**Kick-off: electric parallel two-jaw gripper for small robots**

Our catalogue customers are small machine shops and technical colleges. They have bought a collaborative robot to load a lathe or a mill, and have no compressed air at its wrist. They want an electric gripper that they can bolt on and run the same morning.

What it has to do:
- Open from 0 to 75 mm and grip with 300 N at each jaw. Carry a 6 kg part.
- Open or close fully, lightly loaded, within 0.7 s.
- Take 8 N m on each jaw, tilting it along or across its travel, and a static 400 N on the jaws along the wrist's axis.
- Keep hold of a gripped part when the supply is cut.

What it connects to:
- Robot wrist to ISO 9409-1-50-4-M6: a 63 mm register, four M6 on a 50 mm circle, one 6 mm dowel.
- 24 V DC within 10%, never more than 36 W. Modbus RTU on RS-485. Supply and bus share one M12 plug with four pins. Customers won't mount a separate control box, and must see the status at the gripper.

Limits:
- At most 200 mm from wrist face to fingertip, 125 mm along the jaw travel when open, and 85 mm the other way, cable aside.
- At most 1.8 kg, since every gram comes off the robot's payload.
- Coolant splash and chips: IP65 for everything electrical. At least 1.5 million cycles between greasings.
- Customers make their own fingers and change them with a hex key.

We expect to sell 800 a year. The works cost has to stay under €600, because the gripper must sell well below the price of a robot joint. Processes and suppliers are open. Please come back with a layout, the force budget and a list of what still has to be tested.

# The design

**Two jaws, one drive, 36 W**

I start with power. A full stroke moves each jaw 37.5 mm. In 0.7 s that asks for about 55 mm/s; I aim for 72 to leave time for ramps. Two jaws at 300 N and 72 mm/s would take 2 × 300 × 0.072 = 43 W before any loss, and I have 36. So the jaws travel fast with little load and build up full force near standstill. The motor is then sized by torque at rest.

The jaws must move together. A screw with left and right threads would do that and could be self-locking, but it lies along the travel. The motor would have to lie across the wrist or drive it through a right-angle gear. One pinion between two opposed racks needs neither. Its axis is the wrist's axis, and the separating forces of the two racks cancel on it.

Motor and reducer could sit side by side to save height. With a 46.5 mm motor housing, a 42 mm reducer and two 2.5 mm walls, that is 93.5 mm, over the 85 mm limit, so they would have to lie along the travel and need a belt between them. In line, everything fits within 200 mm without one. I stack them: boards, brake, motor, reducer, pinion, jaws.

**Keeping the jaws from tilting**

The grip acts well above the guides. With the part held 27 mm above the finger seat, the force is 38.5 mm above the rack, so each slider takes 300 × 0.0385 = 11.55 N m of tilt. Guide length decides how much friction that makes.

If both jaws shared one slot, then even at the 125 mm limit each slider could be only 62.5 − 37.5 = 25 mm long. With pressure falling off linearly, its ends would press with 11.55 / (2/3 × 0.025), about 690 N each. I put the slots side by side, 30 mm apart, so that the sliders pass each other. Each is about 61 mm long, with about 56 mm still guided when open. The end forces drop to 310 N, and tilt friction at 0.15 is 93 N a jaw instead of about 208.

Ball rails would cut friction further. They are also two more bought sets inside a €600 cost, and they would sit among chips. I choose plain T-section sliders of hardened, ground 42CrMo4 in hard-anodised aluminium slots, with grease. The neck guides sideways, because the inner flank carries the rack. Running play is about 0.035 mm after anodising.

**The force budget**

The pinion has module 1 and 18 teeth, just above the 17 at which undercut begins. That gives a 9 mm pitch radius and leaves room for a keyed 8 mm shaft.

The grip acts 9 mm to the side of the rack, which twists the slider with 2.7 N m, and the teeth push it away with about 160 N. Together that adds about 45 N of friction to the 93 N, so the pinion needs 2 × 438 × 0.009 = 7.9 N m. The same 438 N bends a tooth with 438 / (6.9 × 1 × 0.31) = 205 MPa, easy for hardened 420 stainless. A 42 mm frameless motor of 0.22 N m with a 49 to 1 planetary reducer at 80% gives 0.22 × 49 × 0.8 = 8.6 N m. The reducer is rated 10 N m with a 20 N m peak. At 3,750 rpm the jaws run at 72 mm/s, and the motor makes 0.058/3 × 393 × √6 = 18.6 V between lines, which a 21.6 V supply can still drive.

For holding without power I compare a worm gear with a brake. A self-locking worm wastes more than half the torque on every grip. A small spring-applied brake on the motor shaft needs at most 5.4 / 49 = 0.11 N m and holds 0.2. Once it has shut, the motor is switched off and stays cool.

**Keeping coolant out while the slots stay open**

Slots that chips can leave can't be sealed, so I draw the sealed boundary below them. The body's top wall carries a bearing and, in a boss that an O-ring seals to the guide head, a lip seal round the pinion's hub. The boss ends 0.2 mm below the slots' floors, so coolant runs out of the slot ends. An O-ring in the pinion's bore closes the path along the keyway. At the base a cover squeezes a narrow NBR gasket. The cable gland sits on its own gasket, and the light pipe for the status light is bonded in.

The drive hangs from the top wall on a 22 mm spigot and four M3 screws. The body's chamber is 58 mm wide round the 46.5 mm motor, which leaves room for the four cable cores. The control board lies at the base, where a thermal pad takes the driver's heat into the cover. Phase and brake leads pass notches in the board to locking plugs on its underside. The supply plug passes through the gland's M12 hole, so the cable arrives finished and tested. A tab on the board runs in a keyway in the body, so the drive goes in one way only.

**Reaching the wrist screws**

The body covers the 50 mm bolt circle. I therefore make the flange separate: it is bolted to the wrist first, then the body drops between its two ears and four M5 screws go in from the sides. The M6 heads stand 2.5 mm above the disc, into pockets in the base cover.

**Making 800 a year**

A cast body would need a die and would still have every bore and seat machined. At this volume I cut all the metal parts from bar or block. Body, flange, cover and motor parts start on the lathe; head, sliders and fingers are milled. Both T-slots are cut in one holding so that they run parallel. Motor, reducer, brake, bearings, lip seal and O-rings are bought.

**Assembly and service**

The finished cable is fitted to the empty body first. The drive, built and wired on the bench, follows from the base, and its screws go in from above. Bearing, circlip, seal and pinion follow, then the cover. The sliders go into the head, and M6 dog-point screws in closed grooves stop them. With both sliders held out against those stops the racks are timed, and the head is lowered while the controller lifts the brake, so that the pinion can turn into mesh. Two dowels guide it for 3 mm before the teeth meet. The head comes off again for greasing or new sliders without opening the sealed room.

**Check against the brief**

- Opening 0 to 75 mm: met.
- 300 N a jaw: not shown yet. The calculation gives it up to about 27 mm above the finger seat, 7.9 N m against 8.6, with assumed friction and efficiency. Friction in the seal and the teeth still comes off that thin margin, so it has to be tested. If it falls short, the drive needs a stronger motor. The blade is 26 mm high, so that even a part held at its tip makes only 300 × 0.026 = 7.8 N m, within the 8 N m rating. That holds at a friction of 0.15. At 0.1 the same torque presses with about 300 × 438 / 392 = 335 N and makes 8.7 N m, so the blade must become shorter and the manual's forces lower, or the jaws be shown to take that. At the tip of a 43 mm blade the rating would allow no more than 8 / 0.043 = 186 N. The controller can't tell how long a finger is, so for a customer's longer fingers the manual gives the force to set: 8 N m divided by the height of the grip. If grease runs short and friction reaches 0.2, the rated torque no longer gives 300 N. The guides must be greased before that. The motor's limit of 0.25 N m would make up for it, with 0.25 × 49 × 0.8 = 9.8 N m against 2 × 484 × 0.009 = 8.7, but the controller can't feel friction and would press freshly greased jaws with 300 × 9.8 / 7.9 = 372 N.
- 6 kg: met only in fingers that the customer has shaped to hold the part by form, with its centre of mass between them. The flat fingers don't carry it safely. Bare fingers at friction 0.15 hold 2 × 300 × 0.15 = 90 N against 59 N of weight, which leaves about 5 m/s² for lifting. An emergency stop can brake harder than that and drop the part. For a robot that brakes at up to 20 m/s², 90 N holds 90 / (9.8 + 20) = 3 kg. Coolant can lower the friction, so the manual allows flat fingers half of that, 1.5 kg at 300 N, and less in proportion at a lower set force. It allows heavier parts only in shaped fingers; each pair then suits fewer parts. Whether that is enough for your customers I still have to ask, so this need stays open. At the same braking 6 kg pulls on these with 6 × 29.8 = 179 N, under half of the 400 N that the jaws take along the wrist's axis. Along the travel, half of the pull adds to the grip on one jaw, and 390 N at 26 mm would make 10.1 N m, over the 8 N m rating. For 6 kg the manual therefore takes 90 N off the force that the height of the grip allows. That leaves the full 300 N up to 20 mm above the finger seat, and 8 / 0.026 − 90 = 218 N at 26 mm.
- Stroke time: met, 37.5/72 plus a 30 ms ramp is 0.55 s. The drive is rigid, so a full-force grip must close its last stretch at 20 mm/s and takes longer.
- 8 N m a jaw, taken at the finger seat: met by calculation. Across the travel it puts 8 / 0.003 = 2.7 kN on three M3 finger screws, 900 N each, so all three must be fitted; an A4-80 M3 yields at 5.03 × 600 = 3.0 kN. The slot's lips take 8 / 0.01 = 800 N, or 4 MPa over 56 × 3.6 mm, and about 6 MPa on the rack's side, where the tooth gaps leave less area.
- 400 N static: met. Even on one jaw it makes 400 × 0.015 = 6 N m.
- Hold without power: met for a gripped part. If the supply fails while the motor is still pressing, I estimate that 85% of the force stays; to be tested.
- Wrist, supply voltage, bus, plug and visible status: met. The end of a ramp takes the whole 36 W, 30 for the rotor and 6 for friction, brake and logic, before the motor's own losses. The ramps must therefore grow from 30 ms: 60 ms would take 15 + 6 = 21 W plus those losses, and the stroke 0.58 s. Even then that limit has to be tested. The flange keeps only 1.5 mm under the M6 heads, backed by the wrist itself.
- Size: met, 162 mm long, 109 mm across the open sliders, 75 mm the other way.
- Mass: met, 1.5 to 1.6 kg by estimate.
- IP65: to be tested.
- Greasing: I plan for 2 million cycles; to be tested, and friction must still be below 0.2 at the end. Chips in the open slots are the main risk.
- Finger change: met, three screws each.
- €600: not costed, so not shown. Bought units, machining and assembly must be priced at 800 a year before release.
- Still to be tested: grip force and guide friction, the jaws' tilt at low friction, the 36 W limit, the force left after a supply failure, IP65 and the greasing interval.

The model that follows has flat fingers with the 26 mm blade. I release it only together with the manual that limits the weight they carry and the force in longer ones and on heavy parts.

design.py (build123d, millimetres) builds the pieces and their assembly, and ends with product, the parts list, where each made piece names the folder of its shop programs. Its other words: bodies: what moves as one, the first standing still; joins: how the copies of a body hold; joints: a tree, each at 0 in the pose drawn; flexible: thin and springy; stops: copies that meet at the end of a range; couples: gears, screws, belts and cables; cables: drawn only; order: each copy with the way it comes from, and how far; show: about six seconds of the product at work; stands: false if it is held, hung or bolted down; mounted: what a wall, door or bench holds; carries: the load of its use; yearly: how many are made in a year; spec: the ratings, loads, sizes and flows of such a product; drives: what moves each axis; tools: tool points with their payload; unit: two parts of one bought reducer or screw. Part 1 of 2:

FILE: design.py
"""Electric parallel two-jaw gripper for a robot wrist: 75 mm stroke, 300 N a jaw, 24 V.

A frameless motor drives a two-stage planetary reducer and one pinion between two racks.
Heights named _Z are taken from the wrist face.
"""
import math

from build123d import *


PITCH = {2: 0.4, 2.5: 0.45, 3: 0.5, 4: 0.7, 5: 0.8, 6: 1, 12: 1.5}  # metric threads
CLEAR = {2: 2.2, 2.5: 2.9, 3: 3.4, 4: 4.5, 5: 5.5, 6: 6.6}  # clearance holes
SUNK = 2.24  # ISO 10642: a head's width to its thread's
RUN_OUT = 2  # pitches drilled under a blind thread
LEAD_IN = 0.5  # chamfer on bores and spigots
EDGE = 0.3  # broken edges
BOND = 0.03  # play of a bonded seat
K5, G6 = 0.005, 0.01  # a journal's interference in a ball bearing, or its play where it slides in

# Flange
BASE_R = 37.5
DISC_Z = 8
EAR_Z, EAR_ANGLE = 22.5, 38  # top of the ears, and half of their arc
EAR_R = 33  # their inner face
EAR_PLAY, EAR_CORNER_R, NOTCH_CORNER_R = 0.1, 2.5, 2.2
EAR_SCREW_X, EAR_SCREW_Z = 10.5, 16  # an ear's two screws are parallel
EAR_SPOT_D, EAR_SEAT_Y = 10.5, 34
WRIST_D, WRIST_DEPTH, WRIST_PCD, WRIST_DOWEL_D = 63, 3, 50, 6  # ISO 9409-1-50-4-M6
WRIST_PLAY = 0.02  # on recess and dowel hole, so that they are H8 once anodised
WRIST_SPOT_D, WRIST_SPOT_DEPTH = 11, 3.5  # for ISO 4762 M6, whose heads end in pockets of the base cover

# Body, outside
SEAM_Z = 114
RIM_R = 51.5
FLAT_Y, FLAT_X = 31.5, 33.5  # broad and narrow flats
RAMP_R, RAMP_Y_Z, RAMP_X_Z = 60, 52, 55  # the flats run out toward the base on this radius
FLARE_Z, FLARE_ANGLE, FLARE_ROOT_R, FLARE_RIM_R = 93.5, 38, 12, 8
FLARE_TOP_Z = FLARE_Z + (RIM_R - BASE_R) * math.tan(math.radians(FLARE_ANGLE))
SCOOP_Z, SCOOP_R = 84.8, 12  # the narrow flats run out into the flare
BLEND_R = 7  # round all four flats, and on the head's corners
LINE_D, LINE_DEPTH = 1.5, 0.3  # outline groove
LINE_X, LINE_TOP_X, LINE_KNEE_Z, LINE_ANGLE, LINE_LOW_Z = 16.3, 35, 107.2, 31, 30
LINE_KNEE_R, LINE_WAIST_R = 4, 11
SIDE_HOLE_X, SIDE_HOLE_Z, SIDE_HOLE_DEPTH, SIDE_HOLE_SINK_D = 10.5, 94, 6, 4.6
GLAND_Z, GLAND_SPOT_D, GLAND_SEAT_X = 49.5, 18, 33.2
LIGHT_Z, LIGHT_D, LIGHT_SINK_D = 18.5, 3, 3.8

# Body, inside
COVER_SEAT_D, COVER_SEAT_Z = 63, 12.2
MOUTH_D = 48
CHANNEL_W, KEYWAY_W, KEYWAY_ANGLE, CHANNEL_R = 11, 6.4, 225, 27.5  # in the mouth: a channel for the pigtail's cores, and a keyway that clocks the drive
CHAMBER_D, CHAMBER_Z0, CHAMBER_Z1 = 58, 22, 90
ROOF_Z = 107
SPIGOT_D = 22
OUTPUT_BEARING = (15, 24, 5)  # 6802
OUTPUT_BEARING_Z = 109.5
CLIP_Z = OUTPUT_BEARING_Z + OUTPUT_BEARING[2]
CLIP_GROOVE_D, CLIP_GROOVE_W, CLIP_T = 25.2, 1.3, 1.2  # DIN 472, 24 x 1.2
LIP_SEAL_W = 5
BOSS_D, BOSS_Z = 29, CLIP_Z + CLIP_GROOVE_W + LIP_SEAL_W  # it ends just under the slots' floors, so that water runs off the seal and out of their ends
O_RING_CORD, O_GROOVE_D, O_GROOVE_W, O_GROOVE_Z = 1.5, 26.8, 2, 117  # seals the boss in the head
WINGS = [(26, 45.5, 38, 9), (26, 37, 26, 17)]  # lightening pockets: from x, to x, width and depth
POCKET_R = 5.2
REDUCER_PCD, REDUCER_SPOT_D, REDUCER_SPOT_DEPTH = 36, 6.2, 3.6
COVER_PCD, COVER_TAP = 56, 6
COVER_SCREW_ANGLES = [middle + side * 67.5 for middle in (90, 270) for side in (-1, 0, 1)]  # the cover fits two ways, which are alike
EAR_TAP, EAR_RUN_OUT = 8.2, 1.5
DOWEL_D, DOWEL_L, DOWEL_IN, DOWEL_DEPTH, DOWEL_PRESS = 4, 18, 7, 8, 0.02  # they guide the head 3 mm before the teeth meet
DOWELS = [(18, 26.5), (-18, -26.5)]

# Guide head
HEAD_H, HEAD_EDGE_R = 20, 1
HEAD_SCREW_X, HEAD_SCREW_Y, HEAD_SPOT_D, HEAD_SPOT_DEPTH, HEAD_TAP = 32, 26, 7.8, 5, 11.2
SLOT_Y, SLOT_FLOOR, SLOT_W, SLOT_H, NECK_W = 15, 7, 14, 7, 6
HEAD_POCKETS = [(BOSS_D + 0.2, SLOT_FLOOR + 0.3), (21.5, 15.4), (16, 18.2)]  # over boss, pinion and pinion screw
HEAD_LEAD_ANGLE = 60  # of the cones that lead the boss's O-ring and the dowels in
HEAD_WINGS = [(18, 45.5, 38, 3.5), (18, 45.5, 12, 17)]  # lightening pockets as in the body
STOP_X, STOP_Y, STOP_BACK, STOP_RECESS = 8, 18, 0.3, 1  # a stop screw is backed off the slider, into a recess in the body
STOP_D, STOP_L, STOP_TIP_D, STOP_TIP_L = 6, 10, 4, 3  # ISO 4028
STOPS = [(STOP_X, -STOP_Y), (-STOP_X, STOP_Y)]
HEAD_DOWEL_D, HEAD_DOWEL_DEPTH = 4.02, 12  # a slip fit

# Rack and pinion
MODULE, TEETH, PRESSURE_ANGLE, BACKLASH = 1, 18, 20, 0.1
PITCH_R = MODULE * TEETH / 2
RACK_GAPS, RACK_FIRST_X = 16, -2.5 * math.pi * MODULE
PINION_HUB_D, PINION_HUB_L, PINION_FACE = OUTPUT_BEARING[0] - G6, 11.6, 7.8  # it slides into its bearing, so no force passes the balls
PINION_NOSE_D, PINION_NOSE_L, PINION_CHAMFER = 13, 2, 0.8  # the nose opens the seal's lip, ISO 6194-1
PINION_RELIEF_D, PINION_RELIEF_W = 14.4, 1.1
PINION_RELIEF_Z = PINION_HUB_L - PINION_RELIEF_W
SHAFT_D, KEY_W, KEY_L, KEY_SEAT, KEY_HUB, KEY_Z = 8, 3, 16, 1.8, 1.4, 8.3  # the reducer's own key: DIN 6885 A, one size over the table's for this shaft
SHAFT_RING_CORD, SHAFT_RING_SEAT_D, SHAFT_RING_SEAT_L = 2, 11.3, 2.6  # an O-ring above the key keeps water out of bore and keyway
PINION_WASHER_D, PINION_WASHER_T = 15, 1

# Sliders and fingers
STROKE, GRIP_X = 37.5, 34  # travel of one jaw, and its grip face as it stands
GUIDE_PLAY, FLANK_PLAY = 0.06, 0.2  # the head's anodising takes up 0.025 of each
SLIDER_X0, SLIDER_TOP_Z = -10, 136
SLIDER_Z = SEAM_Z + SLOT_FLOOR + GUIDE_PLAY / 2
SLIDER_H = SLIDER_TOP_Z - SLIDER_Z
STOP_GROOVE_W, STOP_GROOVE_DEPTH, OVERTRAVEL = 4.4, 3.1, 0.4  # the fingers meet before the groove ends
STOP_GROOVE_L, STOP_GROOVE_X = STROKE + STOP_TIP_D + OVERTRAVEL, STOP_X + GRIP_X - (STROKE - OVERTRAVEL) / 2
FINGER_HOLES_X, FINGER_TAP = [26 + 9 * k for k in range(3)], 6.5
BLADE_T, BLADE_W, BLADE_H, TIP_CHAMFER = 7.5, 15, 26, 1  # at this height 300 N at the tip stays within a slider's 8 N m
HEEL_T, HEEL_H, GUSSET_H, GUSSET_R, HEEL_R = 14, 9, 16, 3.2, 2
FOOT_L, FOOT_H, FOOT_Y0, FOOT_Y1, FOOT_LIP, FOOT_CORNER_R = 26, 7, 10.5, 19, 1, 2
FOOT_SPOT_D, FOOT_SPOT_DEPTH = 6, 4.3
BLADE_ROOT_R = 1  # where the blade's side meets the foot

# Base cover
COVER_D, COVER_T = 62.8, 2.5
COVER_GASKET_D, COVER_GASKET_T, COVER_SQUEEZE = 62.6, 0.8, 0.15  # 70 Shore A
COVER_GASKET_W, COVER_EYE_D, COVER_EYE_ROOT_R = 2.5, 7, 1  # a narrow band, which the thin cover squeezes all round, with an eye for each screw
COVER_Z = COVER_SEAT_Z - COVER_GASKET_T + COVER_SQUEEZE - COVER_T
COVER_POCKET_DEPTH, PULL_TAP = 1.7, 3  # over the wrist screws' heads; a blind M3 to draw the cover out by
ISLAND_D, ISLAND_H = 10, 3  # on the axis; it takes the driver's heat
PAD_W, PAD_T = 10, 3  # squeezed by a quarter, twice what the drive's length strays

# Reducer, two stages of 7 to 1
REDUCER_D, REDUCER_L, REDUCER_SPIGOT_H = 42, 34, 1.5
REDUCER_Z = ROOF_Z - REDUCER_L
STAGE_RATIO, SUN_D, PLANET_D = 7, 6, 15
INPUT_PCD, INPUT_PILOT_D, REDUCER_TAP = 30, 22, 6.8
GEAR_ROOM = (7.5, 25)
STAGE_1, STAGE_2 = (8, 11), (14, 22)  # planets, above the input face
OUTPUT_JOURNAL_D, OUTPUT_L, OUTPUT_TAP = 10, 19.5, 8  # the shaft stands 0.1 over the pinion, so that its washer seats on solid metal
SUN_HUB_D, SUN_HUB_Z = 10, 2

# Motor
MOTOR_D, MOTOR_Z = 46.5, 41
MOTOR_L = REDUCER_Z - MOTOR_Z
MOTOR_FLOOR, MOTOR_ROOM_D = 3.5, 41
STATOR_D, STATOR_L, STATOR_BORE, STATOR_Z = 42, 15, 27, 48.5
WINDING_H, WINDING_D, WINDING_BORE = 3, 39, 29
STATOR_SLOTS, ROTOR_POLES, AIR_GAP = 12, 14, 0.4
ROTOR_BORE, ROTOR_L, ROTOR_Z = 17, 16, 48
MOTOR_BEARING = (6, 13, 5)  # 686
REAR_BEARING_Z, FRONT_BEARING_Z, WAVE_H = 42, 66.7, 0.8
BEARING_BOSS_D, BEARING_LIP_D, SHIELD_LIP_D, REAR_BOSS_Z = 18, 10.5, 8.5, 46.5
SHIELD_D, SHIELD_T, SHIELD_BOSS_H, SHIELD_PILOT_H, SHIELD_PLAY = 42.5, 5.5, 1, 1.5, 0.04
SHIELD_Z = REDUCER_Z - SHIELD_T
SHIELD_SEAT_D = MOTOR_BEARING[1] + 0.02  # the front bearing slides under its wave washer
SHIELD_SEAT = FRONT_BEARING_Z + MOTOR_BEARING[2] + WAVE_H - SHIELD_Z
SHIELD_SCREW_Z, SHIELD_SCREW_ANGLES, SHIELD_TAP = 69.6, (0, 90, 180, 270), 5
HOUSING_SINK_D = 5.9  # takes the largest M2.5 head of ISO 10642 under the housing's face
HOUSING_SCREW_R = (MOTOR_D - HOUSING_SINK_D + SUNK * 2.5) / 2
SHIELD_SPOT_D, SHIELD_SPOT_DEPTH = 6, 3.2
LEAD_SLOT_W, LEAD_SLOT_L, LEAD_SLOT_R = 2.5, 12.5, 17.5  # the leads that pass it clock the stator
ROTOR_SHAFT_Z0, ROTOR_SHAFT_Z1 = 30.7, 79.5
ABUTMENT_D, COLLAR_D, COLLAR_T = 7.8, 19, 1
DRIVE_END_D, DRIVE_END_Z, SHAFT_FLAT = 5, 73, 0.5
BRAKE_FLAT_Z, SUN_FLAT_Z = 40.5, 74

# Brake and encoder
BRAKE_D, BRAKE_L, BRAKE_PCD, BRAKE_BORE, BRAKE_SLEEVE_D = 32, 13, 27, 11.5, 3.6
BRAKE_FLANGE, BRAKE_DISC, BRAKE_PLATE, BRAKE_GAP = 1.5, 2, 1.5, 0.1
BRAKE_DISC_D, BRAKE_HUB_D, BRAKE_HUB_L, BRAKE_LEAD_Z, BRAKE_ANGLE = 22.5, 10.5, 5.5, 33, 30
MAGNET_D, MAGNET_T = 6, 2.5
HOLDER_D, HOLDER_L, HOLDER_SOCKET = 9, 6, 2.5
HOLDER_Z = ROTOR_SHAFT_Z0 + HOLDER_SOCKET - HOLDER_L

# Boards
BOARD_D, BOARD_T = 46, 1.6
POST_R, LONG_POST, SHORT_POST, LONG_STUD, SHORT_STUD = 18.5, 16, 5, 3, 4
POST_ANGLES = (25, 150, 270)  # uneven, so that the boards go on one way only
ENCODER_Z = MOTOR_Z - LONG_POST - BOARD_T
CONTROL_Z = ENCODER_Z - SHORT_POST - BOARD_T
ENCODER_HUB_D, ENCODER_ARM_W, ENCODER_TONGUE_L = 22, 6, 17
NOTCH_R, MOTOR_NOTCH_W, BRAKE_NOTCH_W, BOARD_CORNER_R = 17.5, 13.5, 4.5, 1
TAB_W, TAB_R = 6, 26  # runs in the body's keyway
# Connectors: ways, pitch, socket's width, depth and height, and how far the plug stands out
MOTOR_PLUG = (6, 2, 15.95, 2, 7.6, 1.4)  # Molex Pico-Lock; these three lie under the control board with their mouths toward its rim
BRAKE_PLUG = (2, 1.5, 6.75, 2, 6.1, 1.4)
SUPPLY_PLUG = (4, 1.5, 9.75, 2, 6.1, 1.4)  # its plug passes the gland's tapped hole
MOTOR_PLUG_ANGLE, BRAKE_PLUG_ANGLE, SUPPLY_PLUG_ANGLE, MOUTHS_R = 90, 315, 180, 15
LINK_PLUG, LINK_X = (3, 1.27, 4.8, 4.4, 4, 1), -12.5  # two rows, from board to board
PLUG_WALL = 0.5
MOTOR_LEAD_D, BRAKE_LEAD_D, LEADS_R = 1.3, 1, 21  # AWG 22 and 26; where they pass the board's notches

# Pigtail
CABLE_D, CORE_D = 5.5, 1.2  # four cores, AWG 24
GLAND_D, GLAND_THREAD_L, GLAND_AF, GLAND_H, GLAND_HEX_H, GLAND_NUT_HEX_H = 12, 6, 14, 17, 4.6, 3.5  # M12 x 1.5
GLAND_NECK_D, GLAND_SEAL_D, GLAND_BORE = 11.6, 9.1, 7.3
GASKET_D, GASKET_T, GASKET_SQUEEZE = 16, 1, 0.2  # under the gland's hexagon
GLAND_X = GLAND_SEAT_X + GASKET_T - GASKET_SQUEEZE
CABLE_WAY = [(-77, -2, 51.5), (-102, -4, 55.5), (-128, -6.5, 53), (-157, -12, 45), (-165, -14.5, 42.5)]
PLUG_AT, PLUG_WAY, PLUG_L = (-172, -17, 40), (-41, -13, -17), 47  # M12 x 1, A-coded, IEC 61076-2-101
PLUG_NUT_Z, PLUG_NUT_AF, PLUG_THREAD_D, PLUG_CUP_D, PLUG_TIP_L = 33, 13, 12, 10.4, 2
FLAG_W, FLAG_L, FLAG_BAND_W, FLAG_NECK_L, FLAG_T, FLAG_TWIST = 18, 34, 5, 3, 0.25, 32

UP = (Align.CENTER, Align.CENTER, Align.MIN)
DOWN = (Align.CENTER, Align.CENTER, Align.MAX)


def polar(r, angle):
    return r * math.cos(math.radians(angle)), r * math.sin(math.radians(angle))


POSTS = [polar(POST_R, a) for a in POST_ANGLES]
BRAKE_SCREWS = [polar(BRAKE_PCD / 2, BRAKE_ANGLE + 120 * k) for k in range(3)]


def radial(angle, r, z):
    """A place on the circumference whose z axis points outward."""
    return Rot(0, 0, angle) * Pos(r, 0, z) * Rot(0, 90, 0)


def hanging(x, y, z):
    """A place whose z axis points down."""
    return Pos(x, y, z) * Rot(180, 0, 0)


def ear_screw_places(y):
    return [radial(a, y, EAR_SCREW_Z) * Pos(0, x) for a in (90, 270) for x in (-EAR_SCREW_X, EAR_SCREW_X)]


def half_section(*points):
    """Half of a turned section, as (radius, z)."""
    with BuildSketch(Plane.XZ) as section:
        Polygon(*points, align=None)
    return section.sketch


def tapped_hole(d, depth, run_out=RUN_OUT):
    """A blind thread at the current places, drilled run_out pitches deeper."""
    Cylinder(d / 2, depth, align=DOWN, mode=Mode.SUBTRACT)
    Cylinder((d - PITCH[d]) / 2, depth + run_out * PITCH[d], align=DOWN, mode=Mode.SUBTRACT)


def pocket_pair(x0, x1, width, z):
    """Two pockets' outlines, one on each side of the axis."""
    with BuildSketch(Plane.XY.offset(z)) as outlines:
        with GridLocations(x0 + x1, 0, 2, 1):
            RectangleRounded(x1 - x0, width, POCKET_R)
    return outlines.sketch


def d_section(d, z):
    """A round shaft's section with one flat, on its +x side."""
    with BuildSketch(Plane.XY.offset(z)) as section:
        Circle(d / 2)
        with Locations((d - SHAFT_FLAT, 0)):
            Rectangle(d, d, mode=Mode.SUBTRACT)
    return section.sketch


# ---------------------------------------------------------------- made pieces


def ear_outline(play, corner_r):
    """The room of the +y ear, open to the outside."""
    reach = EAR_ANGLE + math.degrees(play / BASE_R)
    with BuildSketch() as ear:
        Polygon((0, 0), polar(2 * BASE_R, 90 - reach), polar(2 * BASE_R, 90 + reach), align=None)
        Circle(EAR_R - play / 2, mode=Mode.SUBTRACT)
        fillet(ear.vertices().group_by(Axis.Y)[0], corner_r)
    return ear.sketch


def make_flange():
    recess_r = (WRIST_D + WRIST_PLAY) / 2
    with BuildPart() as flange:
        revolve(half_section(
            (0, WRIST_DEPTH), (recess_r, WRIST_DEPTH), (recess_r, LEAD_IN), (recess_r + LEAD_IN, 0),
            (BASE_R - LEAD_IN, 0), (BASE_R, LEAD_IN), (BASE_R, EAR_Z - EAR_PLAY), (EAR_R + LEAD_IN, EAR_Z - EAR_PLAY),
            (EAR_R, EAR_Z - EAR_PLAY - LEAD_IN), (EAR_R, DISC_Z), (0, DISC_Z)), Axis.Z)
        with BuildSketch(Plane.XY.offset(DISC_Z)):  # all but the two ears is cut down to the disc
            Circle(BASE_R + 1)
            with PolarLocations(0, 2):
                add(ear_outline(0, EAR_CORNER_R), mode=Mode.SUBTRACT)
        extrude(amount=EAR_Z, mode=Mode.SUBTRACT)
        with Locations((0, 0, DISC_Z)), PolarLocations(WRIST_PCD / 2, 4, 45):
            CounterBoreHole(CLEAR[6] / 2, WRIST_SPOT_D / 2, WRIST_SPOT_DEPTH, DISC_Z)
        with Locations((0, -WRIST_PCD / 2, DISC_Z)):
            Hole((WRIST_DOWEL_D + WRIST_PLAY) / 2, DISC_Z)  # the wrist's dowel
        with Locations(*ear_screw_places(BASE_R)):
            CounterBoreHole(CLEAR[5] / 2, EAR_SPOT_D / 2, BASE_R - EAR_SEAT_Y, BASE_R / 2)
    return flange.part


def body_outline():
    """The turned shape, from the base to the seam."""
    with BuildSketch(Plane.XZ) as outline:
        Polygon((0, DISC_Z), (BASE_R, DISC_Z), (BASE_R, FLARE_Z), (RIM_R, FLARE_TOP_Z), (RIM_R, SEAM_Z), (0, SEAM_Z), align=None)
        fillet(outline.vertices().sort_by_distance((BASE_R, FLARE_Z))[0], FLARE_ROOT_R)
        fillet(outline.vertices().sort_by_distance((RIM_R, FLARE_TOP_Z))[0], FLARE_RIM_R)
    return outline.sketch


def broad_face_y(z):
    """How far the broad flat, or its run-out, lies from the axis."""
    return FLAT_Y + RAMP_R - math.sqrt(RAMP_R ** 2 - max(RAMP_Y_Z - z, 0) ** 2)


def outline_groove_path():
    """The middle of the ball that cuts the groove in the +y face."""
    lift = LINE_D / 2 - LINE_DEPTH
    waist_z = LINE_KNEE_Z - (LINE_TOP_X - LINE_X) * math.tan(math.radians(LINE_ANGLE))
    with BuildLine(Plane.XZ.offset(-FLAT_Y - lift)) as side:
        FilletPolyline((LINE_TOP_X, SEAM_Z + 1), (LINE_TOP_X, LINE_KNEE_Z), (LINE_X, waist_z), (LINE_X, RAMP_Y_Z), radius=(LINE_KNEE_R, LINE_WAIST_R))
    centre_z = LINE_LOW_Z + LINE_X
    bow = [(LINE_X, RAMP_Y_Z), (LINE_X, (RAMP_Y_Z + centre_z) / 2), *[(x, centre_z - z) for x, z in (polar(LINE_X, a) for a in range(0, 181, 10))],
           (-LINE_X, (RAMP_Y_Z + centre_z) / 2), (-LINE_X, RAMP_Y_Z)]
    with BuildLine() as path:
        add(side.line)
        mirror(about=Plane.YZ)
        Spline(*[(x, broad_face_y(z) + lift, z) for x, z in bow], tangents=((0, 0, -1), (0, 0, 1)))
    return path.wire()


def make_body():
    """Drawn from the wrist face, so that its heights are the gripper's."""
    with BuildPart() as body:
        revolve(body_outline(), Axis.Z)
        with BuildSketch(Plane.YZ):  # broad flats
            with BuildLine():
                Polyline((FLAT_Y + RAMP_R, RAMP_Y_Z - RAMP_R), (FLAT_Y + RAMP_R, BOSS_Z), (FLAT_Y, BOSS_Z), (FLAT_Y, RAMP_Y_Z))
                CenterArc((FLAT_Y + RAMP_R, RAMP_Y_Z), RAMP_R, 180, 90)
            make_face()
            mirror(about=Plane.YZ)
        extrude(amount=RIM_R + 1, both=True, mode=Mode.SUBTRACT)
        flats = body.faces().filter_by(lambda f: abs(f.center(CenterOf.BOUNDING_BOX).Y) > FLAT_Y - 1)
        fillet(flats.edges().filter_by(lambda e: abs(e.center().X) > 1 or e.center().Z < LINE_LOW_Z), BLEND_R)
        with BuildSketch(Plane.XZ):  # narrow flats
            with BuildLine():
                Polyline((FLAT_X + SCOOP_R, SCOOP_Z + SCOOP_R), (FLAT_X + RAMP_R, SCOOP_Z + SCOOP_R), (FLAT_X + RAMP_R, RAMP_X_Z - RAMP_R))
                CenterArc((FLAT_X + RAMP_R, RAMP_X_Z), RAMP_R, 180, 90)
                Line((FLAT_X, RAMP_X_Z), (FLAT_X, SCOOP_Z))
                CenterArc((FLAT_X + SCOOP_R, SCOOP_Z), SCOOP_R, 90, 90)
            make_face()
            mirror(about=Plane.YZ)
        extrude(amount=FLAT_Y, both=True, mode=Mode.SUBTRACT)
        fillet(body.edges(Select.NEW), BLEND_R)
        chamfer(body.faces().sort_by(Axis.Z)[-1].edges(), EDGE)  # the seam
        for stretch in outline_groove_path().edges() + outline_groove_path().rotate(Axis.Z, 180).edges():
            with BuildSketch(Plane(stretch @ 0, z_dir=stretch % 0)):
                Circle(LINE_D / 2)
            sweep(path=stretch, is_frenet=True, mode=Mode.SUBTRACT)
        with BuildSketch(Plane.XY.offset(DISC_Z)), PolarLocations(0, 2):  # notches for the flange's ears
            add(ear_outline(EAR_PLAY, NOTCH_CORNER_R))
        extrude(amount=EAR_Z - DISC_Z, mode=Mode.SUBTRACT)
        boss_r, seat_r = BOSS_D / 2, OUTPUT_BEARING[1] / 2
        revolve(half_section(  # the boss with its O-ring's groove
            (0, SEAM_Z), (boss_r, SEAM_Z), (boss_r, O_GROOVE_Z), (O_GROOVE_D / 2, O_GROOVE_Z), (O_GROOVE_D / 2, O_GROOVE_Z + O_GROOVE_W),
            (boss_r, O_GROOVE_Z + O_GROOVE_W), (boss_r, BOSS_Z - LEAD_IN), (boss_r - LEAD_IN, BOSS_Z), (0, BOSS_Z)), Axis.Z)
        revolve(half_section(  # cover seat, mouth, chamber, neck and the bores of the top wall
            (0, DISC_Z), (COVER_SEAT_D / 2 + EDGE, DISC_Z), (COVER_SEAT_D / 2, DISC_Z + EDGE), (COVER_SEAT_D / 2, COVER_SEAT_Z),
            (MOUTH_D / 2 + LEAD_IN, COVER_SEAT_Z), (MOUTH_D / 2, COVER_SEAT_Z + 2 * LEAD_IN), (MOUTH_D / 2, CHAMBER_Z0),
            (CHAMBER_D / 2, CHAMBER_Z0), (CHAMBER_D / 2, CHAMBER_Z1), (MOUTH_D / 2, CHAMBER_Z1), (MOUTH_D / 2, ROOF_Z),
            (SPIGOT_D / 2 + EDGE, ROOF_Z), (SPIGOT_D / 2, ROOF_Z + EDGE), (SPIGOT_D / 2, OUTPUT_BEARING_Z), (seat_r, OUTPUT_BEARING_Z),
            (seat_r, CLIP_Z), (CLIP_GROOVE_D / 2, CLIP_Z), (CLIP_GROOVE_D / 2, CLIP_Z + CLIP_GROOVE_W), (seat_r, CLIP_Z + CLIP_GROOVE_W),
            (seat_r, BOSS_Z - LEAD_IN), (seat_r + EDGE, BOSS_Z), (0, BOSS_Z)), Axis.Z, mode=Mode.SUBTRACT)
        with BuildSketch(Plane.XY.offset(COVER_SEAT_Z)):  # cable channel and keyway
            for width, angle in ((CHANNEL_W, SUPPLY_PLUG_ANGLE), (KEYWAY_W, KEYWAY_ANGLE)):
                with PolarLocations(CHANNEL_R / 2, 1, angle):
                    RectangleRounded(CHANNEL_R, width, NOTCH_CORNER_R)
        extrude(amount=CHAMBER_Z0 - COVER_SEAT_Z, mode=Mode.SUBTRACT)
        for x0, x1, width, depth in WINGS:
            extrude(pocket_pair(x0, x1, width, SEAM_Z), amount=-depth, mode=Mode.SUBTRACT)
        with Locations((0, 0, SEAM_Z)):
            with GridLocations(2 * HEAD_SCREW_X, 2 * HEAD_SCREW_Y, 2, 2):
                tapped_hole(4, HEAD_TAP)
            with Locations(*DOWELS):
                Hole((DOWEL_D - DOWEL_PRESS) / 2, DOWEL_DEPTH)
            with Locations(*STOPS):
                Hole(REDUCER_SPOT_D / 2, STOP_RECESS)
            with PolarLocations(REDUCER_PCD / 2, 4, 45):
                CounterBoreHole(CLEAR[3] / 2, REDUCER_SPOT_D / 2, REDUCER_SPOT_DEPTH, SEAM_Z - ROOF_Z)
        with Locations(*[hanging(*polar(COVER_PCD / 2, a), COVER_SEAT_Z) for a in COVER_SCREW_ANGLES]):
            tapped_hole(2.5, COVER_TAP)
        with Locations(*ear_screw_places(EAR_R)):
            tapped_hole(5, EAR_TAP, EAR_RUN_OUT)
        with Locations(*[radial(a, FLAT_Y, SIDE_HOLE_Z) for a in (90, 270)]), GridLocations(0, 2 * SIDE_HOLE_X, 1, 2):
            tapped_hole(4, SIDE_HOLE_DEPTH)
            CounterSinkHole(2, SIDE_HOLE_SINK_D / 2, 1, 90)
        with Locations(radial(180, BASE_R, GLAND_Z)):
            CounterBoreHole(GLAND_D / 2, GLAND_SPOT_D / 2, BASE_R - GLAND_SEAT_X, BASE_R - MOUTH_D / 2)
        with Locations(radial(0, BASE_R, LIGHT_Z)):
            CounterSinkHole(LIGHT_D / 2, LIGHT_SINK_D / 2, BASE_R - MOUTH_D / 2 + 1, 90)
    return body.part


def head_outline():
    with BuildSketch() as outline:
        Circle(RIM_R)
        Rectangle(3 * RIM_R, 2 * FLAT_Y, mode=Mode.INTERSECT)
        fillet(outline.vertices().filter_by(lambda v: abs(v.Y) > SLOT_Y), BLEND_R)
    return outline.sketch


def make_guide_head():
    with BuildPart() as head:
        extrude(head_outline(), amount=HEAD_H)
        fillet(head.edges().group_by(Axis.Z)[-1], HEAD_EDGE_R)
        chamfer(head.edges().group_by(Axis.Z)[0], EDGE)
        with BuildSketch(Plane.YZ) as slots:  # two T-slots
            with Locations((-SLOT_Y, SLOT_FLOOR), (SLOT_Y, SLOT_FLOOR)):
                Rectangle(SLOT_W, SLOT_H, align=(Align.CENTER, Align.MIN))
                Rectangle(NECK_W, HEAD_H, align=(Align.CENTER, Align.MIN))
            lips = slots.vertices().filter_by(lambda v: abs(v.Y - SLOT_FLOOR - SLOT_H) < 0.01 and abs(abs(v.X) - SLOT_Y) < NECK_W)
            chamfer(lips, EDGE)  # clears the corner that the grinding wheel leaves on the slider
        extrude(amount=RIM_R + 1, both=True, mode=Mode.SUBTRACT)
        for d, depth in HEAD_POCKETS:
            Cylinder(d / 2, depth, align=UP, mode=Mode.SUBTRACT)
        mouth_r = HEAD_POCKETS[0][0] / 2
        Cone(mouth_r + LEAD_IN, mouth_r, LEAD_IN / math.tan(math.radians(HEAD_LEAD_ANGLE / 2)), align=UP, mode=Mode.SUBTRACT)
        for x0, x1, width, depth in HEAD_WINGS:
            extrude(pocket_pair(x0, x1, width, 0), amount=depth, mode=Mode.SUBTRACT)
        with Locations((0, 0, HEAD_H)), GridLocations(2 * HEAD_SCREW_X, 2 * HEAD_SCREW_Y, 2, 2):
            CounterBoreHole(CLEAR[4] / 2, HEAD_SPOT_D / 2, HEAD_SPOT_DEPTH, HEAD_H)
            CounterSinkHole(HEAD_SPOT_D / 2, HEAD_SPOT_D / 2 + EDGE, 1, 90)
        with Locations(*[hanging(x, y, 0) for x, y in DOWELS]):
            CounterSinkHole(HEAD_DOWEL_D / 2, HEAD_DOWEL_D / 2 + LEAD_IN, HEAD_DOWEL_DEPTH, HEAD_LEAD_ANGLE)
        with Locations(*[hanging(x, y, 0) for x, y in STOPS]):
            Hole(STOP_D / 2, SLOT_FLOOR + 1)  # M6, for the stop screws
    return head.part


def make_slider():
    """Its x is taken from the pinion's axis as the jaw stands; the rack is on its +y flank."""
    with BuildPart() as slider:
        with BuildSketch(Plane.YZ.offset(SLIDER_X0)):
            Rectangle(SLOT_W - FLANK_PLAY, SLOT_H - GUIDE_PLAY, align=(Align.CENTER, Align.MIN))
            Rectangle(NECK_W - GUIDE_PLAY, SLIDER_H, align=(Align.CENTER, Align.MIN))
        extrude(amount=RIM_R - SLIDER_X0)
        chamfer(slider.faces().sort_by(Axis.X)[0].edges(), LEAD_IN)  # leads it into the slot
        end = half_section((0, 0), (RIM_R - EDGE, 0), (RIM_R, EDGE), (RIM_R, SLIDER_H), (0, SLIDER_H))
        revolve(Pos(0, SLOT_Y) * end, Axis((0, SLOT_Y, 0), (0, 0, 1)), mode=Mode.INTERSECT)  # its end follows the head's, and is eased where it bears on the floor
        with Locations(Pos(0, (SLOT_W - FLANK_PLAY) / 2, 0) * Rot(45, 0, 0)):  # leads the rack over the pinion
            Box(3 * RIM_R, LEAD_IN * math.sqrt(2), LEAD_IN * math.sqrt(2), mode=Mode.SUBTRACT)
        slope, quarter = math.tan(math.radians(PRESSURE_ANGLE)), math.pi * MODULE / 4
        with BuildSketch():  # rack
            with Locations(*[(RACK_FIRST_X + k * math.pi * MODULE, SLOT_Y - PITCH_R) for k in range(RACK_GAPS)]):
                Polygon(*[(side * (quarter + y * slope), y) for side, y in ((-1, -1.25 * MODULE), (1, -1.25 * MODULE), (1, MODULE), (-1, MODULE))], align=None)
        extrude(amount=SLOT_H, mode=Mode.SUBTRACT)
        with BuildSketch():  # the stop screw's groove
            with Locations((STOP_GROOVE_X, SLOT_Y - STOP_Y)):
                SlotOverall(STOP_GROOVE_L, STOP_GROOVE_W)
        extrude(amount=STOP_GROOVE_DEPTH, mode=Mode.SUBTRACT)
        with Locations(*[(x, 0, SLIDER_H) for x in FINGER_HOLES_X]):
            tapped_hole(3, FINGER_TAP)
    return slider.part


def make_finger():
    """Its origin is the middle of the grip face's lower edge."""
    foot_x = HEEL_T - FOOT_L
    with BuildPart() as finger:
        with BuildSketch(Plane.XZ) as blade:  # with its heel
            Polygon((0, 0), (HEEL_T, 0), (HEEL_T, HEEL_H), (BLADE_T, GUSSET_H), (BLADE_T, BLADE_H), (0, BLADE_H), align=None)
            fillet(blade.vertices().sort_by_distance((BLADE_T, GUSSET_H))[0], GUSSET_R)
            fillet(blade.vertices().sort_by_distance((HEEL_T, HEEL_H))[0], HEEL_R)
        extrude(amount=BLADE_W / 2, both=True)
        chamfer(finger.edges().group_by(Axis.Z)[-1].filter_by(Axis.X), TIP_CHAMFER)
        with BuildSketch() as foot:  # set off to the slider's side
            Polygon((foot_x, -FOOT_Y1), (HEEL_T, -FOOT_Y1), (HEEL_T, 0), (0, 0), (0, -FOOT_Y0), (foot_x, -FOOT_Y0), align=None)
            fillet(foot.vertices().sort_by_distance((0, -FOOT_Y0))[0], FOOT_CORNER_R)
        extrude(amount=FOOT_H)
        with BuildSketch(Plane.YZ):  # the blade's root
            with Locations((-BLADE_W / 2 - BLADE_ROOT_R, FOOT_H + BLADE_ROOT_R)):
                Rectangle(BLADE_ROOT_R, BLADE_ROOT_R, align=(Align.MIN, Align.MAX))
                Circle(BLADE_ROOT_R, mode=Mode.SUBTRACT)
        extrude(amount=HEEL_T)
        with Locations((foot_x, -FOOT_Y1)):  # a lip that lines it up on the slider's neck
            Box(FOOT_L, FOOT_Y1 - SLOT_Y - NECK_W / 2, FOOT_LIP, align=(Align.MIN, Align.MIN, Align.MAX))
        with Locations(*[(x - GRIP_X, -SLOT_Y, FOOT_H) for x in FINGER_HOLES_X]):
            CounterBoreHole(CLEAR[3] / 2, FOOT_SPOT_D / 2, FOOT_SPOT_DEPTH, FOOT_H)
    return finger.part


def pinion_teeth():
    """The involute outline, with a tooth on +x."""
    base_r, root_r, tip_r = PITCH_R * math.cos(math.radians(PRESSURE_ANGLE)), PITCH_R - 1.25 * MODULE, PITCH_R + MODULE
    roll = lambda r: math.degrees(math.tan(a := math.acos(min(base_r / r, 1))) - a)
    half = lambda r: math.degrees((math.pi * MODULE / 2 - BACKLASH) / (2 * PITCH_R)) + roll(PITCH_R) - roll(r)
    radii = [base_r + (tip_r - base_r) * k / 5 for k in range(6)]
    with BuildSketch() as teeth:
        with BuildLine():
            for turn in range(0, 360, 360 // TEETH):
                for side in (-1, 1):
                    Line(polar(root_r, turn + side * half(base_r)), polar(base_r, turn + side * half(base_r)))
                    Spline(*[polar(r, turn + side * half(r)) for r in radii])
                CenterArc((0, 0), tip_r, turn - half(tip_r), 2 * half(tip_r))
                CenterArc((0, 0), root_r, turn + half(base_r), 360 / TEETH - 2 * half(base_r))
        make_face()
    return teeth.sketch


def make_pinion():
    """. Its hub is the journal for the output bearing and the lip seal."""
    hub_r, tip_r, top = PINION_HUB_D / 2, PITCH_R + MODULE, PINION_HUB_L + PINION_FACE
    with BuildPart() as pinion:
        extrude(Plane.XY.offset(PINION_HUB_L) * pinion_teeth(), amount=PINION_FACE, dir=(0, 0, 1))
        revolve(half_section((tip_r - PINION_CHAMFER - 1, top + 1), (tip_r + 1, top - PINION_CHAMFER - 1), (tip_r + 1, top + 1)), Axis.Z, mode=Mode.SUBTRACT)  # leads the racks in
        revolve(half_section(
            (0, 0), (PINION_NOSE_D / 2, 0), (hub_r, PINION_NOSE_L), (hub_r, PINION_RELIEF_Z),
            (PINION_RELIEF_D / 2, PINION_RELIEF_Z), (PINION_RELIEF_D / 2, PINION_HUB_L), (0, PINION_HUB_L)), Axis.Z)
        with Locations(hanging(0, 0, 0)):
            CounterSinkHole(SHAFT_D / 2, SHAFT_D / 2 + EDGE, top, 90)
        with Locations((0, 0, top)):
            Hole(SHAFT_RING_SEAT_D / 2, SHAFT_RING_SEAT_L)
            CounterSinkHole(SHAFT_RING_SEAT_D / 2, SHAFT_RING_SEAT_D / 2 + EDGE, 1, 90)
        Box(SHAFT_D / 2 + KEY_HUB, KEY_W, top, align=(Align.MIN, Align.CENTER, Align.MIN), mode=Mode.SUBTRACT)
    return pinion.part


def make_base_cover():
    with BuildPart() as cover:
        Cylinder(COVER_D / 2, COVER_T, align=UP)
        chamfer(cover.edges().group_by(Axis.Z)[-1], EDGE)
        Cylinder(ISLAND_D / 2, COVER_T + ISLAND_H, align=UP)
        with Locations(hanging(0, 0, 0)):
            tapped_hole(3, PULL_TAP)
            with PolarLocations(WRIST_PCD / 2, 4, 45):
                Hole(WRIST_SPOT_D / 2, COVER_POCKET_DEPTH)
        with Locations(*[hanging(*polar(COVER_PCD / 2, a), 0) for a in COVER_SCREW_ANGLES]):
            CounterSinkHole(CLEAR[2.5] / 2, SUNK * 2.5 / 2, COVER_T, 90)
    return cover.part


def gasket_opening():
    """Inside the band, and round the screws' eyes."""
    r = COVER_GASKET_D / 2 - COVER_GASKET_W
    with BuildSketch() as opening:
        Circle(r)
        with Locations(*[polar(COVER_PCD / 2, a) for a in COVER_SCREW_ANGLES]):
            Circle(COVER_EYE_D / 2, mode=Mode.SUBTRACT)
        fillet(opening.vertices().filter_by(lambda v: abs(math.hypot(v.X, v.Y) - r) < 0.01 and abs(v.Y) > 0.01), COVER_EYE_ROOT_R)
    return opening.sketch


def make_cover_gasket():
    with BuildPart() as gasket:
        with BuildSketch():
            Circle(COVER_GASKET_D / 2)
            add(gasket_opening(), mode=Mode.SUBTRACT)
            with Locations(*[polar(COVER_PCD / 2, a) for a in COVER_SCREW_ANGLES]):
                Circle(CLEAR[2.5] / 2, mode=Mode.SUBTRACT)
        extrude(amount=COVER_GASKET_T)
    return gasket.part


def make_motor_housing():
    """. Its floor carries the rear bearing, the brake and the boards' posts."""
    stator_z, shield_z, bearing_z, boss_z = (z - MOTOR_Z for z in (STATOR_Z, SHIELD_Z, REAR_BEARING_Z, REAR_BOSS_Z))
    seat_r, stator_r = (MOTOR_BEARING[1] + BOND) / 2, (STATOR_D + BOND) / 2
    with BuildPart() as housing:
        revolve(half_section(
            (BEARING_LIP_D / 2, 0), (MOTOR_D / 2 - LEAD_IN, 0), (MOTOR_D / 2, LEAD_IN), (MOTOR_D / 2, MOTOR_L - EDGE), (MOTOR_D / 2 - EDGE, MOTOR_L),
            (SHIELD_D / 2 + EDGE, MOTOR_L), (SHIELD_D / 2, MOTOR_L - EDGE), (SHIELD_D / 2, shield_z), (stator_r, shield_z), (stator_r, stator_z),
            (MOTOR_ROOM_D / 2, stator_z), (MOTOR_ROOM_D / 2, MOTOR_FLOOR), (BEARING_BOSS_D / 2, MOTOR_FLOOR), (BEARING_BOSS_D / 2, boss_z),
            (seat_r + EDGE, boss_z), (seat_r, boss_z - EDGE), (seat_r, bearing_z), (BEARING_LIP_D / 2, bearing_z)), Axis.Z)
        with Locations(*BRAKE_SCREWS, *POSTS):
            Hole(1, MOTOR_FLOOR)  # M2
        with BuildSketch():  # way out for the phase leads
            with PolarLocations(LEAD_SLOT_R, 1, MOTOR_PLUG_ANGLE):
                SlotOverall(LEAD_SLOT_L, LEAD_SLOT_W, rotation=90)
        extrude(amount=MOTOR_FLOOR, mode=Mode.SUBTRACT)
        with Locations(*[radial(a, MOTOR_D / 2, SHIELD_SCREW_Z - MOTOR_Z) for a in SHIELD_SCREW_ANGLES]):
            CounterSinkHole(CLEAR[2.5] / 2, HOUSING_SINK_D / 2, 3, 90)
    return housing.part


def make_motor_shield():
    """. It closes the motor, carries the front bearing and is screwed to the reducer; both are alike at each quarter turn."""
    rim_r, pilot_r, seat_r = (SHIELD_D - SHIELD_PLAY) / 2, (INPUT_PILOT_D - SHIELD_PLAY) / 2, SHIELD_SEAT_D / 2
    top = SHIELD_T + SHIELD_PILOT_H
    with BuildPart() as shield:
        revolve(half_section(
            (seat_r + EDGE, -SHIELD_BOSS_H), (BEARING_BOSS_D / 2, -SHIELD_BOSS_H), (BEARING_BOSS_D / 2, 0), (rim_r, 0), (rim_r, SHIELD_T),
            (pilot_r, SHIELD_T), (pilot_r, top - EDGE), (pilot_r - EDGE, top), (SHIELD_LIP_D / 2, top), (SHIELD_LIP_D / 2, SHIELD_SEAT),
            (seat_r, SHIELD_SEAT), (seat_r, EDGE - SHIELD_BOSS_H)), Axis.Z)
        with Locations(hanging(0, 0, 0)), PolarLocations(INPUT_PCD / 2, 4, 45):
            CounterBoreHole(CLEAR[3] / 2, SHIELD_SPOT_D / 2, SHIELD_SPOT_DEPTH, SHIELD_T)
        with Locations(*[radial(a, SHIELD_D / 2, SHIELD_SCREW_Z - SHIELD_Z) for a in SHIELD_SCREW_ANGLES]):
            tapped_hole(2.5, SHIELD_TAP)
    return shield.part


def rotor_shaft_steps():
    """Each step's diameter and upper end, from the brake's end."""
    steps = [(MOTOR_BEARING[0] + K5, REAR_BEARING_Z + MOTOR_BEARING[2]), (ABUTMENT_D, ROTOR_Z), (ROTOR_BORE - BOND, ROTOR_Z + ROTOR_L),
             (COLLAR_D, ROTOR_Z + ROTOR_L + COLLAR_T), (ABUTMENT_D, FRONT_BEARING_Z), (MOTOR_BEARING[0] + K5, DRIVE_END_Z), (DRIVE_END_D, ROTOR_SHAFT_Z1)]
    return [(d, z - ROTOR_SHAFT_Z0) for d, z in steps]


def make_rotor_shaft():
    with BuildPart() as shaft:
        low = 0
        for d, high in rotor_shaft_steps():
            with Locations((0, 0, low)):
                Cylinder(d / 2, high - low, align=UP)
            low = high
        ends = shaft.edges().filter_by(GeomType.CIRCLE).group_by(Axis.Z)
        chamfer(ends[0] + ends[-1] + [ends[2].sort_by(SortBy.RADIUS)[-1], ends[-2].sort_by(SortBy.RADIUS)[-1]], EDGE)
        corner = (Align.MIN, Align.CENTER, Align.MIN)
        with Locations((MOTOR_BEARING[0] / 2 - SHAFT_FLAT, 0, 0)):  # flats for the brake's hub and the sun
            Box(2, MOTOR_BEARING[0], BRAKE_FLAT_Z - ROTOR_SHAFT_Z0, align=corner, mode=Mode.SUBTRACT)
        with Locations((DRIVE_END_D / 2 - SHAFT_FLAT, 0, SUN_FLAT_Z - ROTOR_SHAFT_Z0)):
            Box(2, DRIVE_END_D, ROTOR_SHAFT_Z1 - DRIVE_END_Z, align=corner, mode=Mode.SUBTRACT)
    return shaft.part


def make_magnet_holder():
    with BuildPart() as holder:
        Cylinder(HOLDER_D / 2, HOLDER_L, align=UP)
        with Locations(hanging(0, 0, 0)):
            Hole((MAGNET_D + BOND) / 2, MAGNET_T)
        with Locations((0, 0, HOLDER_L)):
            Hole((MOTOR_BEARING[0] + BOND) / 2, HOLDER_SOCKET)
        ends = holder.edges().filter_by(GeomType.CIRCLE).group_by(Axis.Z)
        chamfer(ends[0] + ends[-1], EDGE)
    return holder.part


def make_control_board():
    with BuildPart() as board:
        with BuildSketch() as outline:
            Circle(BOARD_D / 2)
            for width, angle in ((MOTOR_NOTCH_W, MOTOR_PLUG_ANGLE), (BRAKE_NOTCH_W, BRAKE_PLUG_ANGLE)):  # the leads pass here to the underside
                with PolarLocations(NOTCH_R, 1, angle):
                    Rectangle(BOARD_D, width, align=(Align.MIN, Align.CENTER), mode=Mode.SUBTRACT)
            with PolarLocations(TAB_R / 2, 1, KEYWAY_ANGLE):
                Rectangle(TAB_R, TAB_W)
            fillet(outline.vertices().filter_by(lambda v: abs(v.Y) > 0.01), BOARD_CORNER_R)
            with Locations(*POSTS):
                Circle(CLEAR[2] / 2, mode=Mode.SUBTRACT)
        extrude(amount=BOARD_T)
    return board.part


def make_encoder_board():
    """. Three arms leave room for the leads and the capacitors; a tongue carries its plug."""
    with BuildPart() as board:
        with BuildSketch() as outline:
            Circle(ENCODER_HUB_D / 2)
            for angle in POST_ANGLES:
                with PolarLocations(POST_R / 2, 1, angle):
                    SlotCenterToCenter(POST_R, ENCODER_ARM_W)
            RectangleRounded(ENCODER_TONGUE_L, ENCODER_ARM_W, BOARD_CORNER_R, align=(Align.MAX, Align.CENTER))
            fillet(outline.vertices().filter_by(lambda v: abs(math.hypot(v.X, v.Y) - ENCODER_HUB_D / 2) < 0.01 and abs(v.Y) > 0.01), BOARD_CORNER_R)
            with Locations(*POSTS):
                Circle(CLEAR[2] / 2, mode=Mode.SUBTRACT)
        extrude(amount=BOARD_T)
    return board.part

# ---------------------------------------------------------------- bought units


def make_reducer_housing():
    r, ring_r = REDUCER_D / 2, SUN_D / 2 + PLANET_D
    top = REDUCER_L + REDUCER_SPIGOT_H
    with BuildPart() as housing:
        revolve(half_section(
            (INPUT_PILOT_D / 2, 0), (r, 0), (r, REDUCER_L - LEAD_IN), (r - LEAD_IN, REDUCER_L), (SPIGOT_D / 2 - 0.01, REDUCER_L), (SPIGOT_D / 2 - 0.01, top),
            (OUTPUT_JOURNAL_D / 2 + 0.02, top), (OUTPUT_JOURNAL_D / 2 + 0.02, GEAR_ROOM[1]), (ring_r, GEAR_ROOM[1]), (ring_r, GEAR_ROOM[0]),
            (SUN_HUB_D / 2 + 0.02, GEAR_ROOM[0]), (SUN_HUB_D / 2 + 0.02, SUN_HUB_Z), (INPUT_PILOT_D / 2, SUN_HUB_Z)), Axis.Z)
        with Locations((0, 0, REDUCER_L)), PolarLocations(REDUCER_PCD / 2, 4, 45):
            Hole(1.5, REDUCER_TAP)
        with PolarLocations(INPUT_PCD / 2, 4, 45):
            Hole(1.5, REDUCER_TAP)
    return housing.part


def make_reducer_sun():
    with BuildPart() as sun:
        with Locations((0, 0, SUN_HUB_Z)):
            Cylinder(SUN_HUB_D / 2, STAGE_1[0] - 0.2 - SUN_HUB_Z, align=UP)
            Cylinder(SUN_D / 2, STAGE_1[1] - SUN_HUB_Z, align=UP)
        extrude(d_section(DRIVE_END_D + 0.02, SUN_HUB_Z), amount=ROTOR_SHAFT_Z1 - REDUCER_Z - SUN_HUB_Z + 0.3, mode=Mode.SUBTRACT)
    return sun.part


def planet_carrier(stage, top):
    """A carrier's plate with its three planets, teeth left off."""
    with BuildPart() as carrier:
        with Locations((0, 0, stage[0])), PolarLocations((SUN_D + PLANET_D) / 2, 3):
            Cylinder(PLANET_D / 2 - 0.05, stage[1] - stage[0], align=UP)
            Cylinder(2, top - stage[0], align=UP)
        with Locations((0, 0, top)):
            Cylinder(PLANET_D, top - stage[1] - 0.3, align=DOWN)
    return carrier.part


def make_reducer_first_stage():
    with BuildPart() as stage:
        add(planet_carrier(STAGE_1, STAGE_2[0] - 0.1))
        with Locations((0, 0, STAGE_2[0] - 0.1)):
            Cylinder(SUN_D / 2, STAGE_2[1] - STAGE_2[0] + 0.35, align=UP)  # the second sun
            Cylinder(1.5, GEAR_ROOM[1] - STAGE_2[0], align=UP)  # its pilot in the output carrier
    return stage.part


def make_reducer_output():
    shoulder = OUTPUT_BEARING_Z - REDUCER_Z
    with BuildPart() as output:
        add(planet_carrier(STAGE_2, GEAR_ROOM[1] - 0.05))
        revolve(half_section(
            (0, GEAR_ROOM[1] - 1), (OUTPUT_JOURNAL_D / 2, GEAR_ROOM[1] - 1), (OUTPUT_JOURNAL_D / 2, shoulder), (SHAFT_D / 2 - 0.01, shoulder),
            (SHAFT_D / 2 - 0.01, shoulder + OUTPUT_L - EDGE), (SHAFT_D / 2 - EDGE, shoulder + OUTPUT_L), (0, shoulder + OUTPUT_L)), Axis.Z)
        Cylinder(1.52, GEAR_ROOM[1], align=UP, mode=Mode.SUBTRACT)
        with BuildSketch(Plane.YZ.offset(SHAFT_D / 2 - KEY_SEAT)):
            with Locations((0, shoulder + KEY_Z)):
                SlotOverall(KEY_L, KEY_W, rotation=90)
        extrude(amount=KEY_W, mode=Mode.SUBTRACT)
        with Locations((0, 0, shoulder + OUTPUT_L)):
            Hole(1.5, OUTPUT_TAP)
    return output.part


def make_stator():
    with BuildPart() as stack:
        Cylinder(STATOR_D / 2, STATOR_L, align=UP)
        Hole(STATOR_BORE / 2)
        with PolarLocations(STATOR_BORE / 2, STATOR_SLOTS):
            Box(2.4, 1.2, STATOR_L, align=UP, mode=Mode.SUBTRACT)  # slot mouths between the teeth
    return stack.part


def make_windings():
    with BuildPart() as windings:
        with Locations((0, 0, -WINDING_H), (0, 0, STATOR_L)):
            Cylinder(WINDING_D / 2, WINDING_H, align=UP)
        Hole(WINDING_BORE / 2)
        ends = windings.edges().filter_by(GeomType.CIRCLE).group_by(Axis.Z)
        chamfer(ends[0] + ends[-1], 0.3 * WINDING_H)
        with Locations((0, 0, -WINDING_H), (0, 0, STATOR_L + WINDING_H)), PolarLocations((WINDING_D + WINDING_BORE) / 4, STATOR_SLOTS):
            Box(WINDING_D - WINDING_BORE, 0.8, 1.5 * WINDING_H, mode=Mode.SUBTRACT)  # between the coils
    return windings.part


def make_rotor():
    with BuildPart() as rotor:
        Cylinder(STATOR_BORE / 2 - AIR_GAP, ROTOR_L, align=UP)
        Hole(ROTOR_BORE / 2)
        with PolarLocations(STATOR_BORE / 2 - AIR_GAP, ROTOR_POLES):
            Box(4.5, 0.5, ROTOR_L, align=UP, mode=Mode.SUBTRACT)  # between the magnets
    return rotor.part


def make_brake_body():
    """Flange, sleeves and coil body; it stands on its mounting face."""
    coil_z = BRAKE_FLANGE + BRAKE_DISC + BRAKE_PLATE + BRAKE_GAP
    with BuildPart() as brake:
        Cylinder(BRAKE_D / 2, BRAKE_FLANGE, align=UP)
        with Locations((0, 0, coil_z)):
            Cylinder(BRAKE_D / 2, BRAKE_L - coil_z, align=UP)
        chamfer(brake.edges().group_by(Axis.Z)[-1], EDGE)
        with PolarLocations(BRAKE_PCD / 2, 3, -BRAKE_ANGLE):
            Cylinder(BRAKE_SLEEVE_D / 2, BRAKE_L, align=UP)
            Hole(CLEAR[2] / 2)
        Hole(BRAKE_BORE / 2)
    return brake.part


def make_brake_plate():
    with BuildPart() as plate:
        with Locations((0, 0, BRAKE_FLANGE + BRAKE_DISC)):
            Cylinder(BRAKE_D / 2 - 0.1, BRAKE_PLATE, align=UP)
        Hole(BRAKE_BORE / 2)
        with PolarLocations(BRAKE_PCD / 2, 3, -BRAKE_ANGLE):
            Hole(BRAKE_SLEEVE_D / 2 + 0.1)  # it slides on the sleeves
    return plate.part


def make_brake_disc():
    with BuildPart() as disc:
        with Locations((0, 0, BRAKE_FLANGE)):
            Cylinder(BRAKE_DISC_D / 2, BRAKE_DISC, align=UP)
            Cylinder(BRAKE_HUB_D / 2, BRAKE_HUB_L, align=UP)
        extrude(d_section(MOTOR_BEARING[0] + 0.02, 0), amount=BRAKE_L, mode=Mode.SUBTRACT)
    return disc.part


def make_socket(ways, pitch, width, depth, height, stand):
    """A board socket with its mouth up and a keyway in one wall."""
    with BuildPart() as socket:
        Box(width, depth, height, align=UP)
        with Locations((0, 0, height)):
            Box(width - 2 * PLUG_WALL, depth - 2 * PLUG_WALL, height - 1, align=DOWN, mode=Mode.SUBTRACT)
            Box(pitch, depth, height / 2, align=(Align.CENTER, Align.MIN, Align.MAX), mode=Mode.SUBTRACT)
    return socket.part


def make_plug(ways, pitch, width, depth, height, stand):
    """The crimp housing as it sits in that socket."""
    with BuildPart() as plug:
        with Locations((0, 0, 1)):
            Box(width - 2 * PLUG_WALL, depth - 2 * PLUG_WALL, height + stand - 1, align=UP)
        with Locations((0, 0, height)):
            Box(pitch, depth / 2, height / 2, align=(Align.CENTER, Align.MIN, Align.MAX))  # key and catch
    return plug.part


def make_light_pipe():
    with BuildPart() as pipe:
        Cylinder((LIGHT_D - BOND) / 2, BASE_R - MOUTH_D / 2 - 1, align=UP)
    return pipe.part


def make_thermal_pad():
    with BuildPart() as pad:
        Box(PAD_W, PAD_W, PAD_T, align=UP)
    return pad.part


# ---------------------------------------------------------------- pigtail


def hexagon(across, z, height):
    with BuildPart() as nut:
        with Locations((0, 0, z)):
            Cylinder(0.578 * across, height, align=UP)
        chamfer(nut.edges().filter_by(GeomType.CIRCLE), 0.05 * across)
        with BuildSketch(Plane.XY.offset(z)):
            RegularPolygon(across / 2, 6, major_radius=False)
        extrude(amount=height, mode=Mode.INTERSECT)
    return nut.part


def make_gland_body():
    r, top = GLAND_D / 2, 0.66 * GLAND_H
    with BuildPart() as gland:
        add(hexagon(GLAND_AF, 0, GLAND_HEX_H))
        revolve(half_section((0, -GLAND_THREAD_L), (r - 0.7, -GLAND_THREAD_L), (r, 0.7 - GLAND_THREAD_L), (r, 1), (GLAND_NECK_D / 2, 1), (GLAND_NECK_D / 2, top), (0, top)), Axis.Z)
        with Locations((0, 0, top)):
            CounterBoreHole(GLAND_BORE / 2, GLAND_SEAL_D / 2, top - GLAND_HEX_H)
    return gland.part


def make_gland_seal():
    r, outer = CABLE_D / 2, GLAND_SEAL_D / 2 - 0.05
    with BuildPart() as seal:
        revolve(half_section((r, GLAND_HEX_H), (outer, GLAND_HEX_H), (outer, 0.7 * GLAND_H), (r + 0.6, 0.93 * GLAND_H), (r, 0.93 * GLAND_H)), Axis.Z)
    return seal.part


def make_gland_nut():
    low, mouth, neck_r = GLAND_HEX_H + 1, CABLE_D / 2 + 0.7, GLAND_NECK_D / 2 + 0.05
    with BuildPart() as nut:
        with Locations((0, 0, low)):
            Cylinder(0.48 * GLAND_AF, GLAND_H - low, align=UP)
        fillet(nut.edges().sort_by(Axis.Z)[-1], 2.5)
        add(hexagon(GLAND_AF, low, GLAND_NUT_HEX_H))
        revolve(half_section((0, low), (neck_r, low), (neck_r, 0.67 * GLAND_H), (GLAND_SEAL_D / 2, 0.7 * GLAND_H), (mouth, 0.93 * GLAND_H), (mouth, GLAND_H), (0, GLAND_H)),
                Axis.Z, mode=Mode.SUBTRACT)
    return nut.part


def make_plug_body():
    """The moulded M12 plug, from the cable's end to its four pins."""
    with BuildPart() as plug:
        revolve(half_section((0, 0), (5, 0), (5.7, 0.7), (5.7, 2.5), (5, 3.5), (6, 12), (7.2, 15), (7.2, 31), (6.5, PLUG_NUT_Z),
                             (PLUG_CUP_D / 2, PLUG_NUT_Z), (PLUG_CUP_D / 2, PLUG_L - PLUG_TIP_L), (PLUG_CUP_D / 2 + 0.4, PLUG_L - PLUG_TIP_L),
                             (PLUG_CUP_D / 2 + 0.4, PLUG_L), (0, PLUG_L)), Axis.Z)
        with Locations((0, 0, 18), (0, 0, 23), (0, 0, 28)):
            Torus(7.3, 0.5, mode=Mode.SUBTRACT)  # grip rings
        with Locations((0, 0, PLUG_L)):
            Hole(PLUG_CUP_D / 2 - 1, 8)
        with Locations((0, 0, PLUG_L - 8)), PolarLocations(2.5, 4, 45):
            Cylinder(0.5, 6, align=UP)
    return plug.part


def make_plug_nut():
    with BuildPart() as nut:
        add(hexagon(PLUG_NUT_AF, PLUG_NUT_Z, 3.5))
        with Locations((0, 0, PLUG_NUT_Z)):
            Cylinder(PLUG_THREAD_D / 2, PLUG_L - PLUG_NUT_Z - PLUG_TIP_L, align=UP)
        with Locations((0, 0, PLUG_NUT_Z + 3.5)):
            Cylinder(7.2, 3, align=UP)
        Hole(PLUG_CUP_D / 2, PLUG_L)
    return nut.part
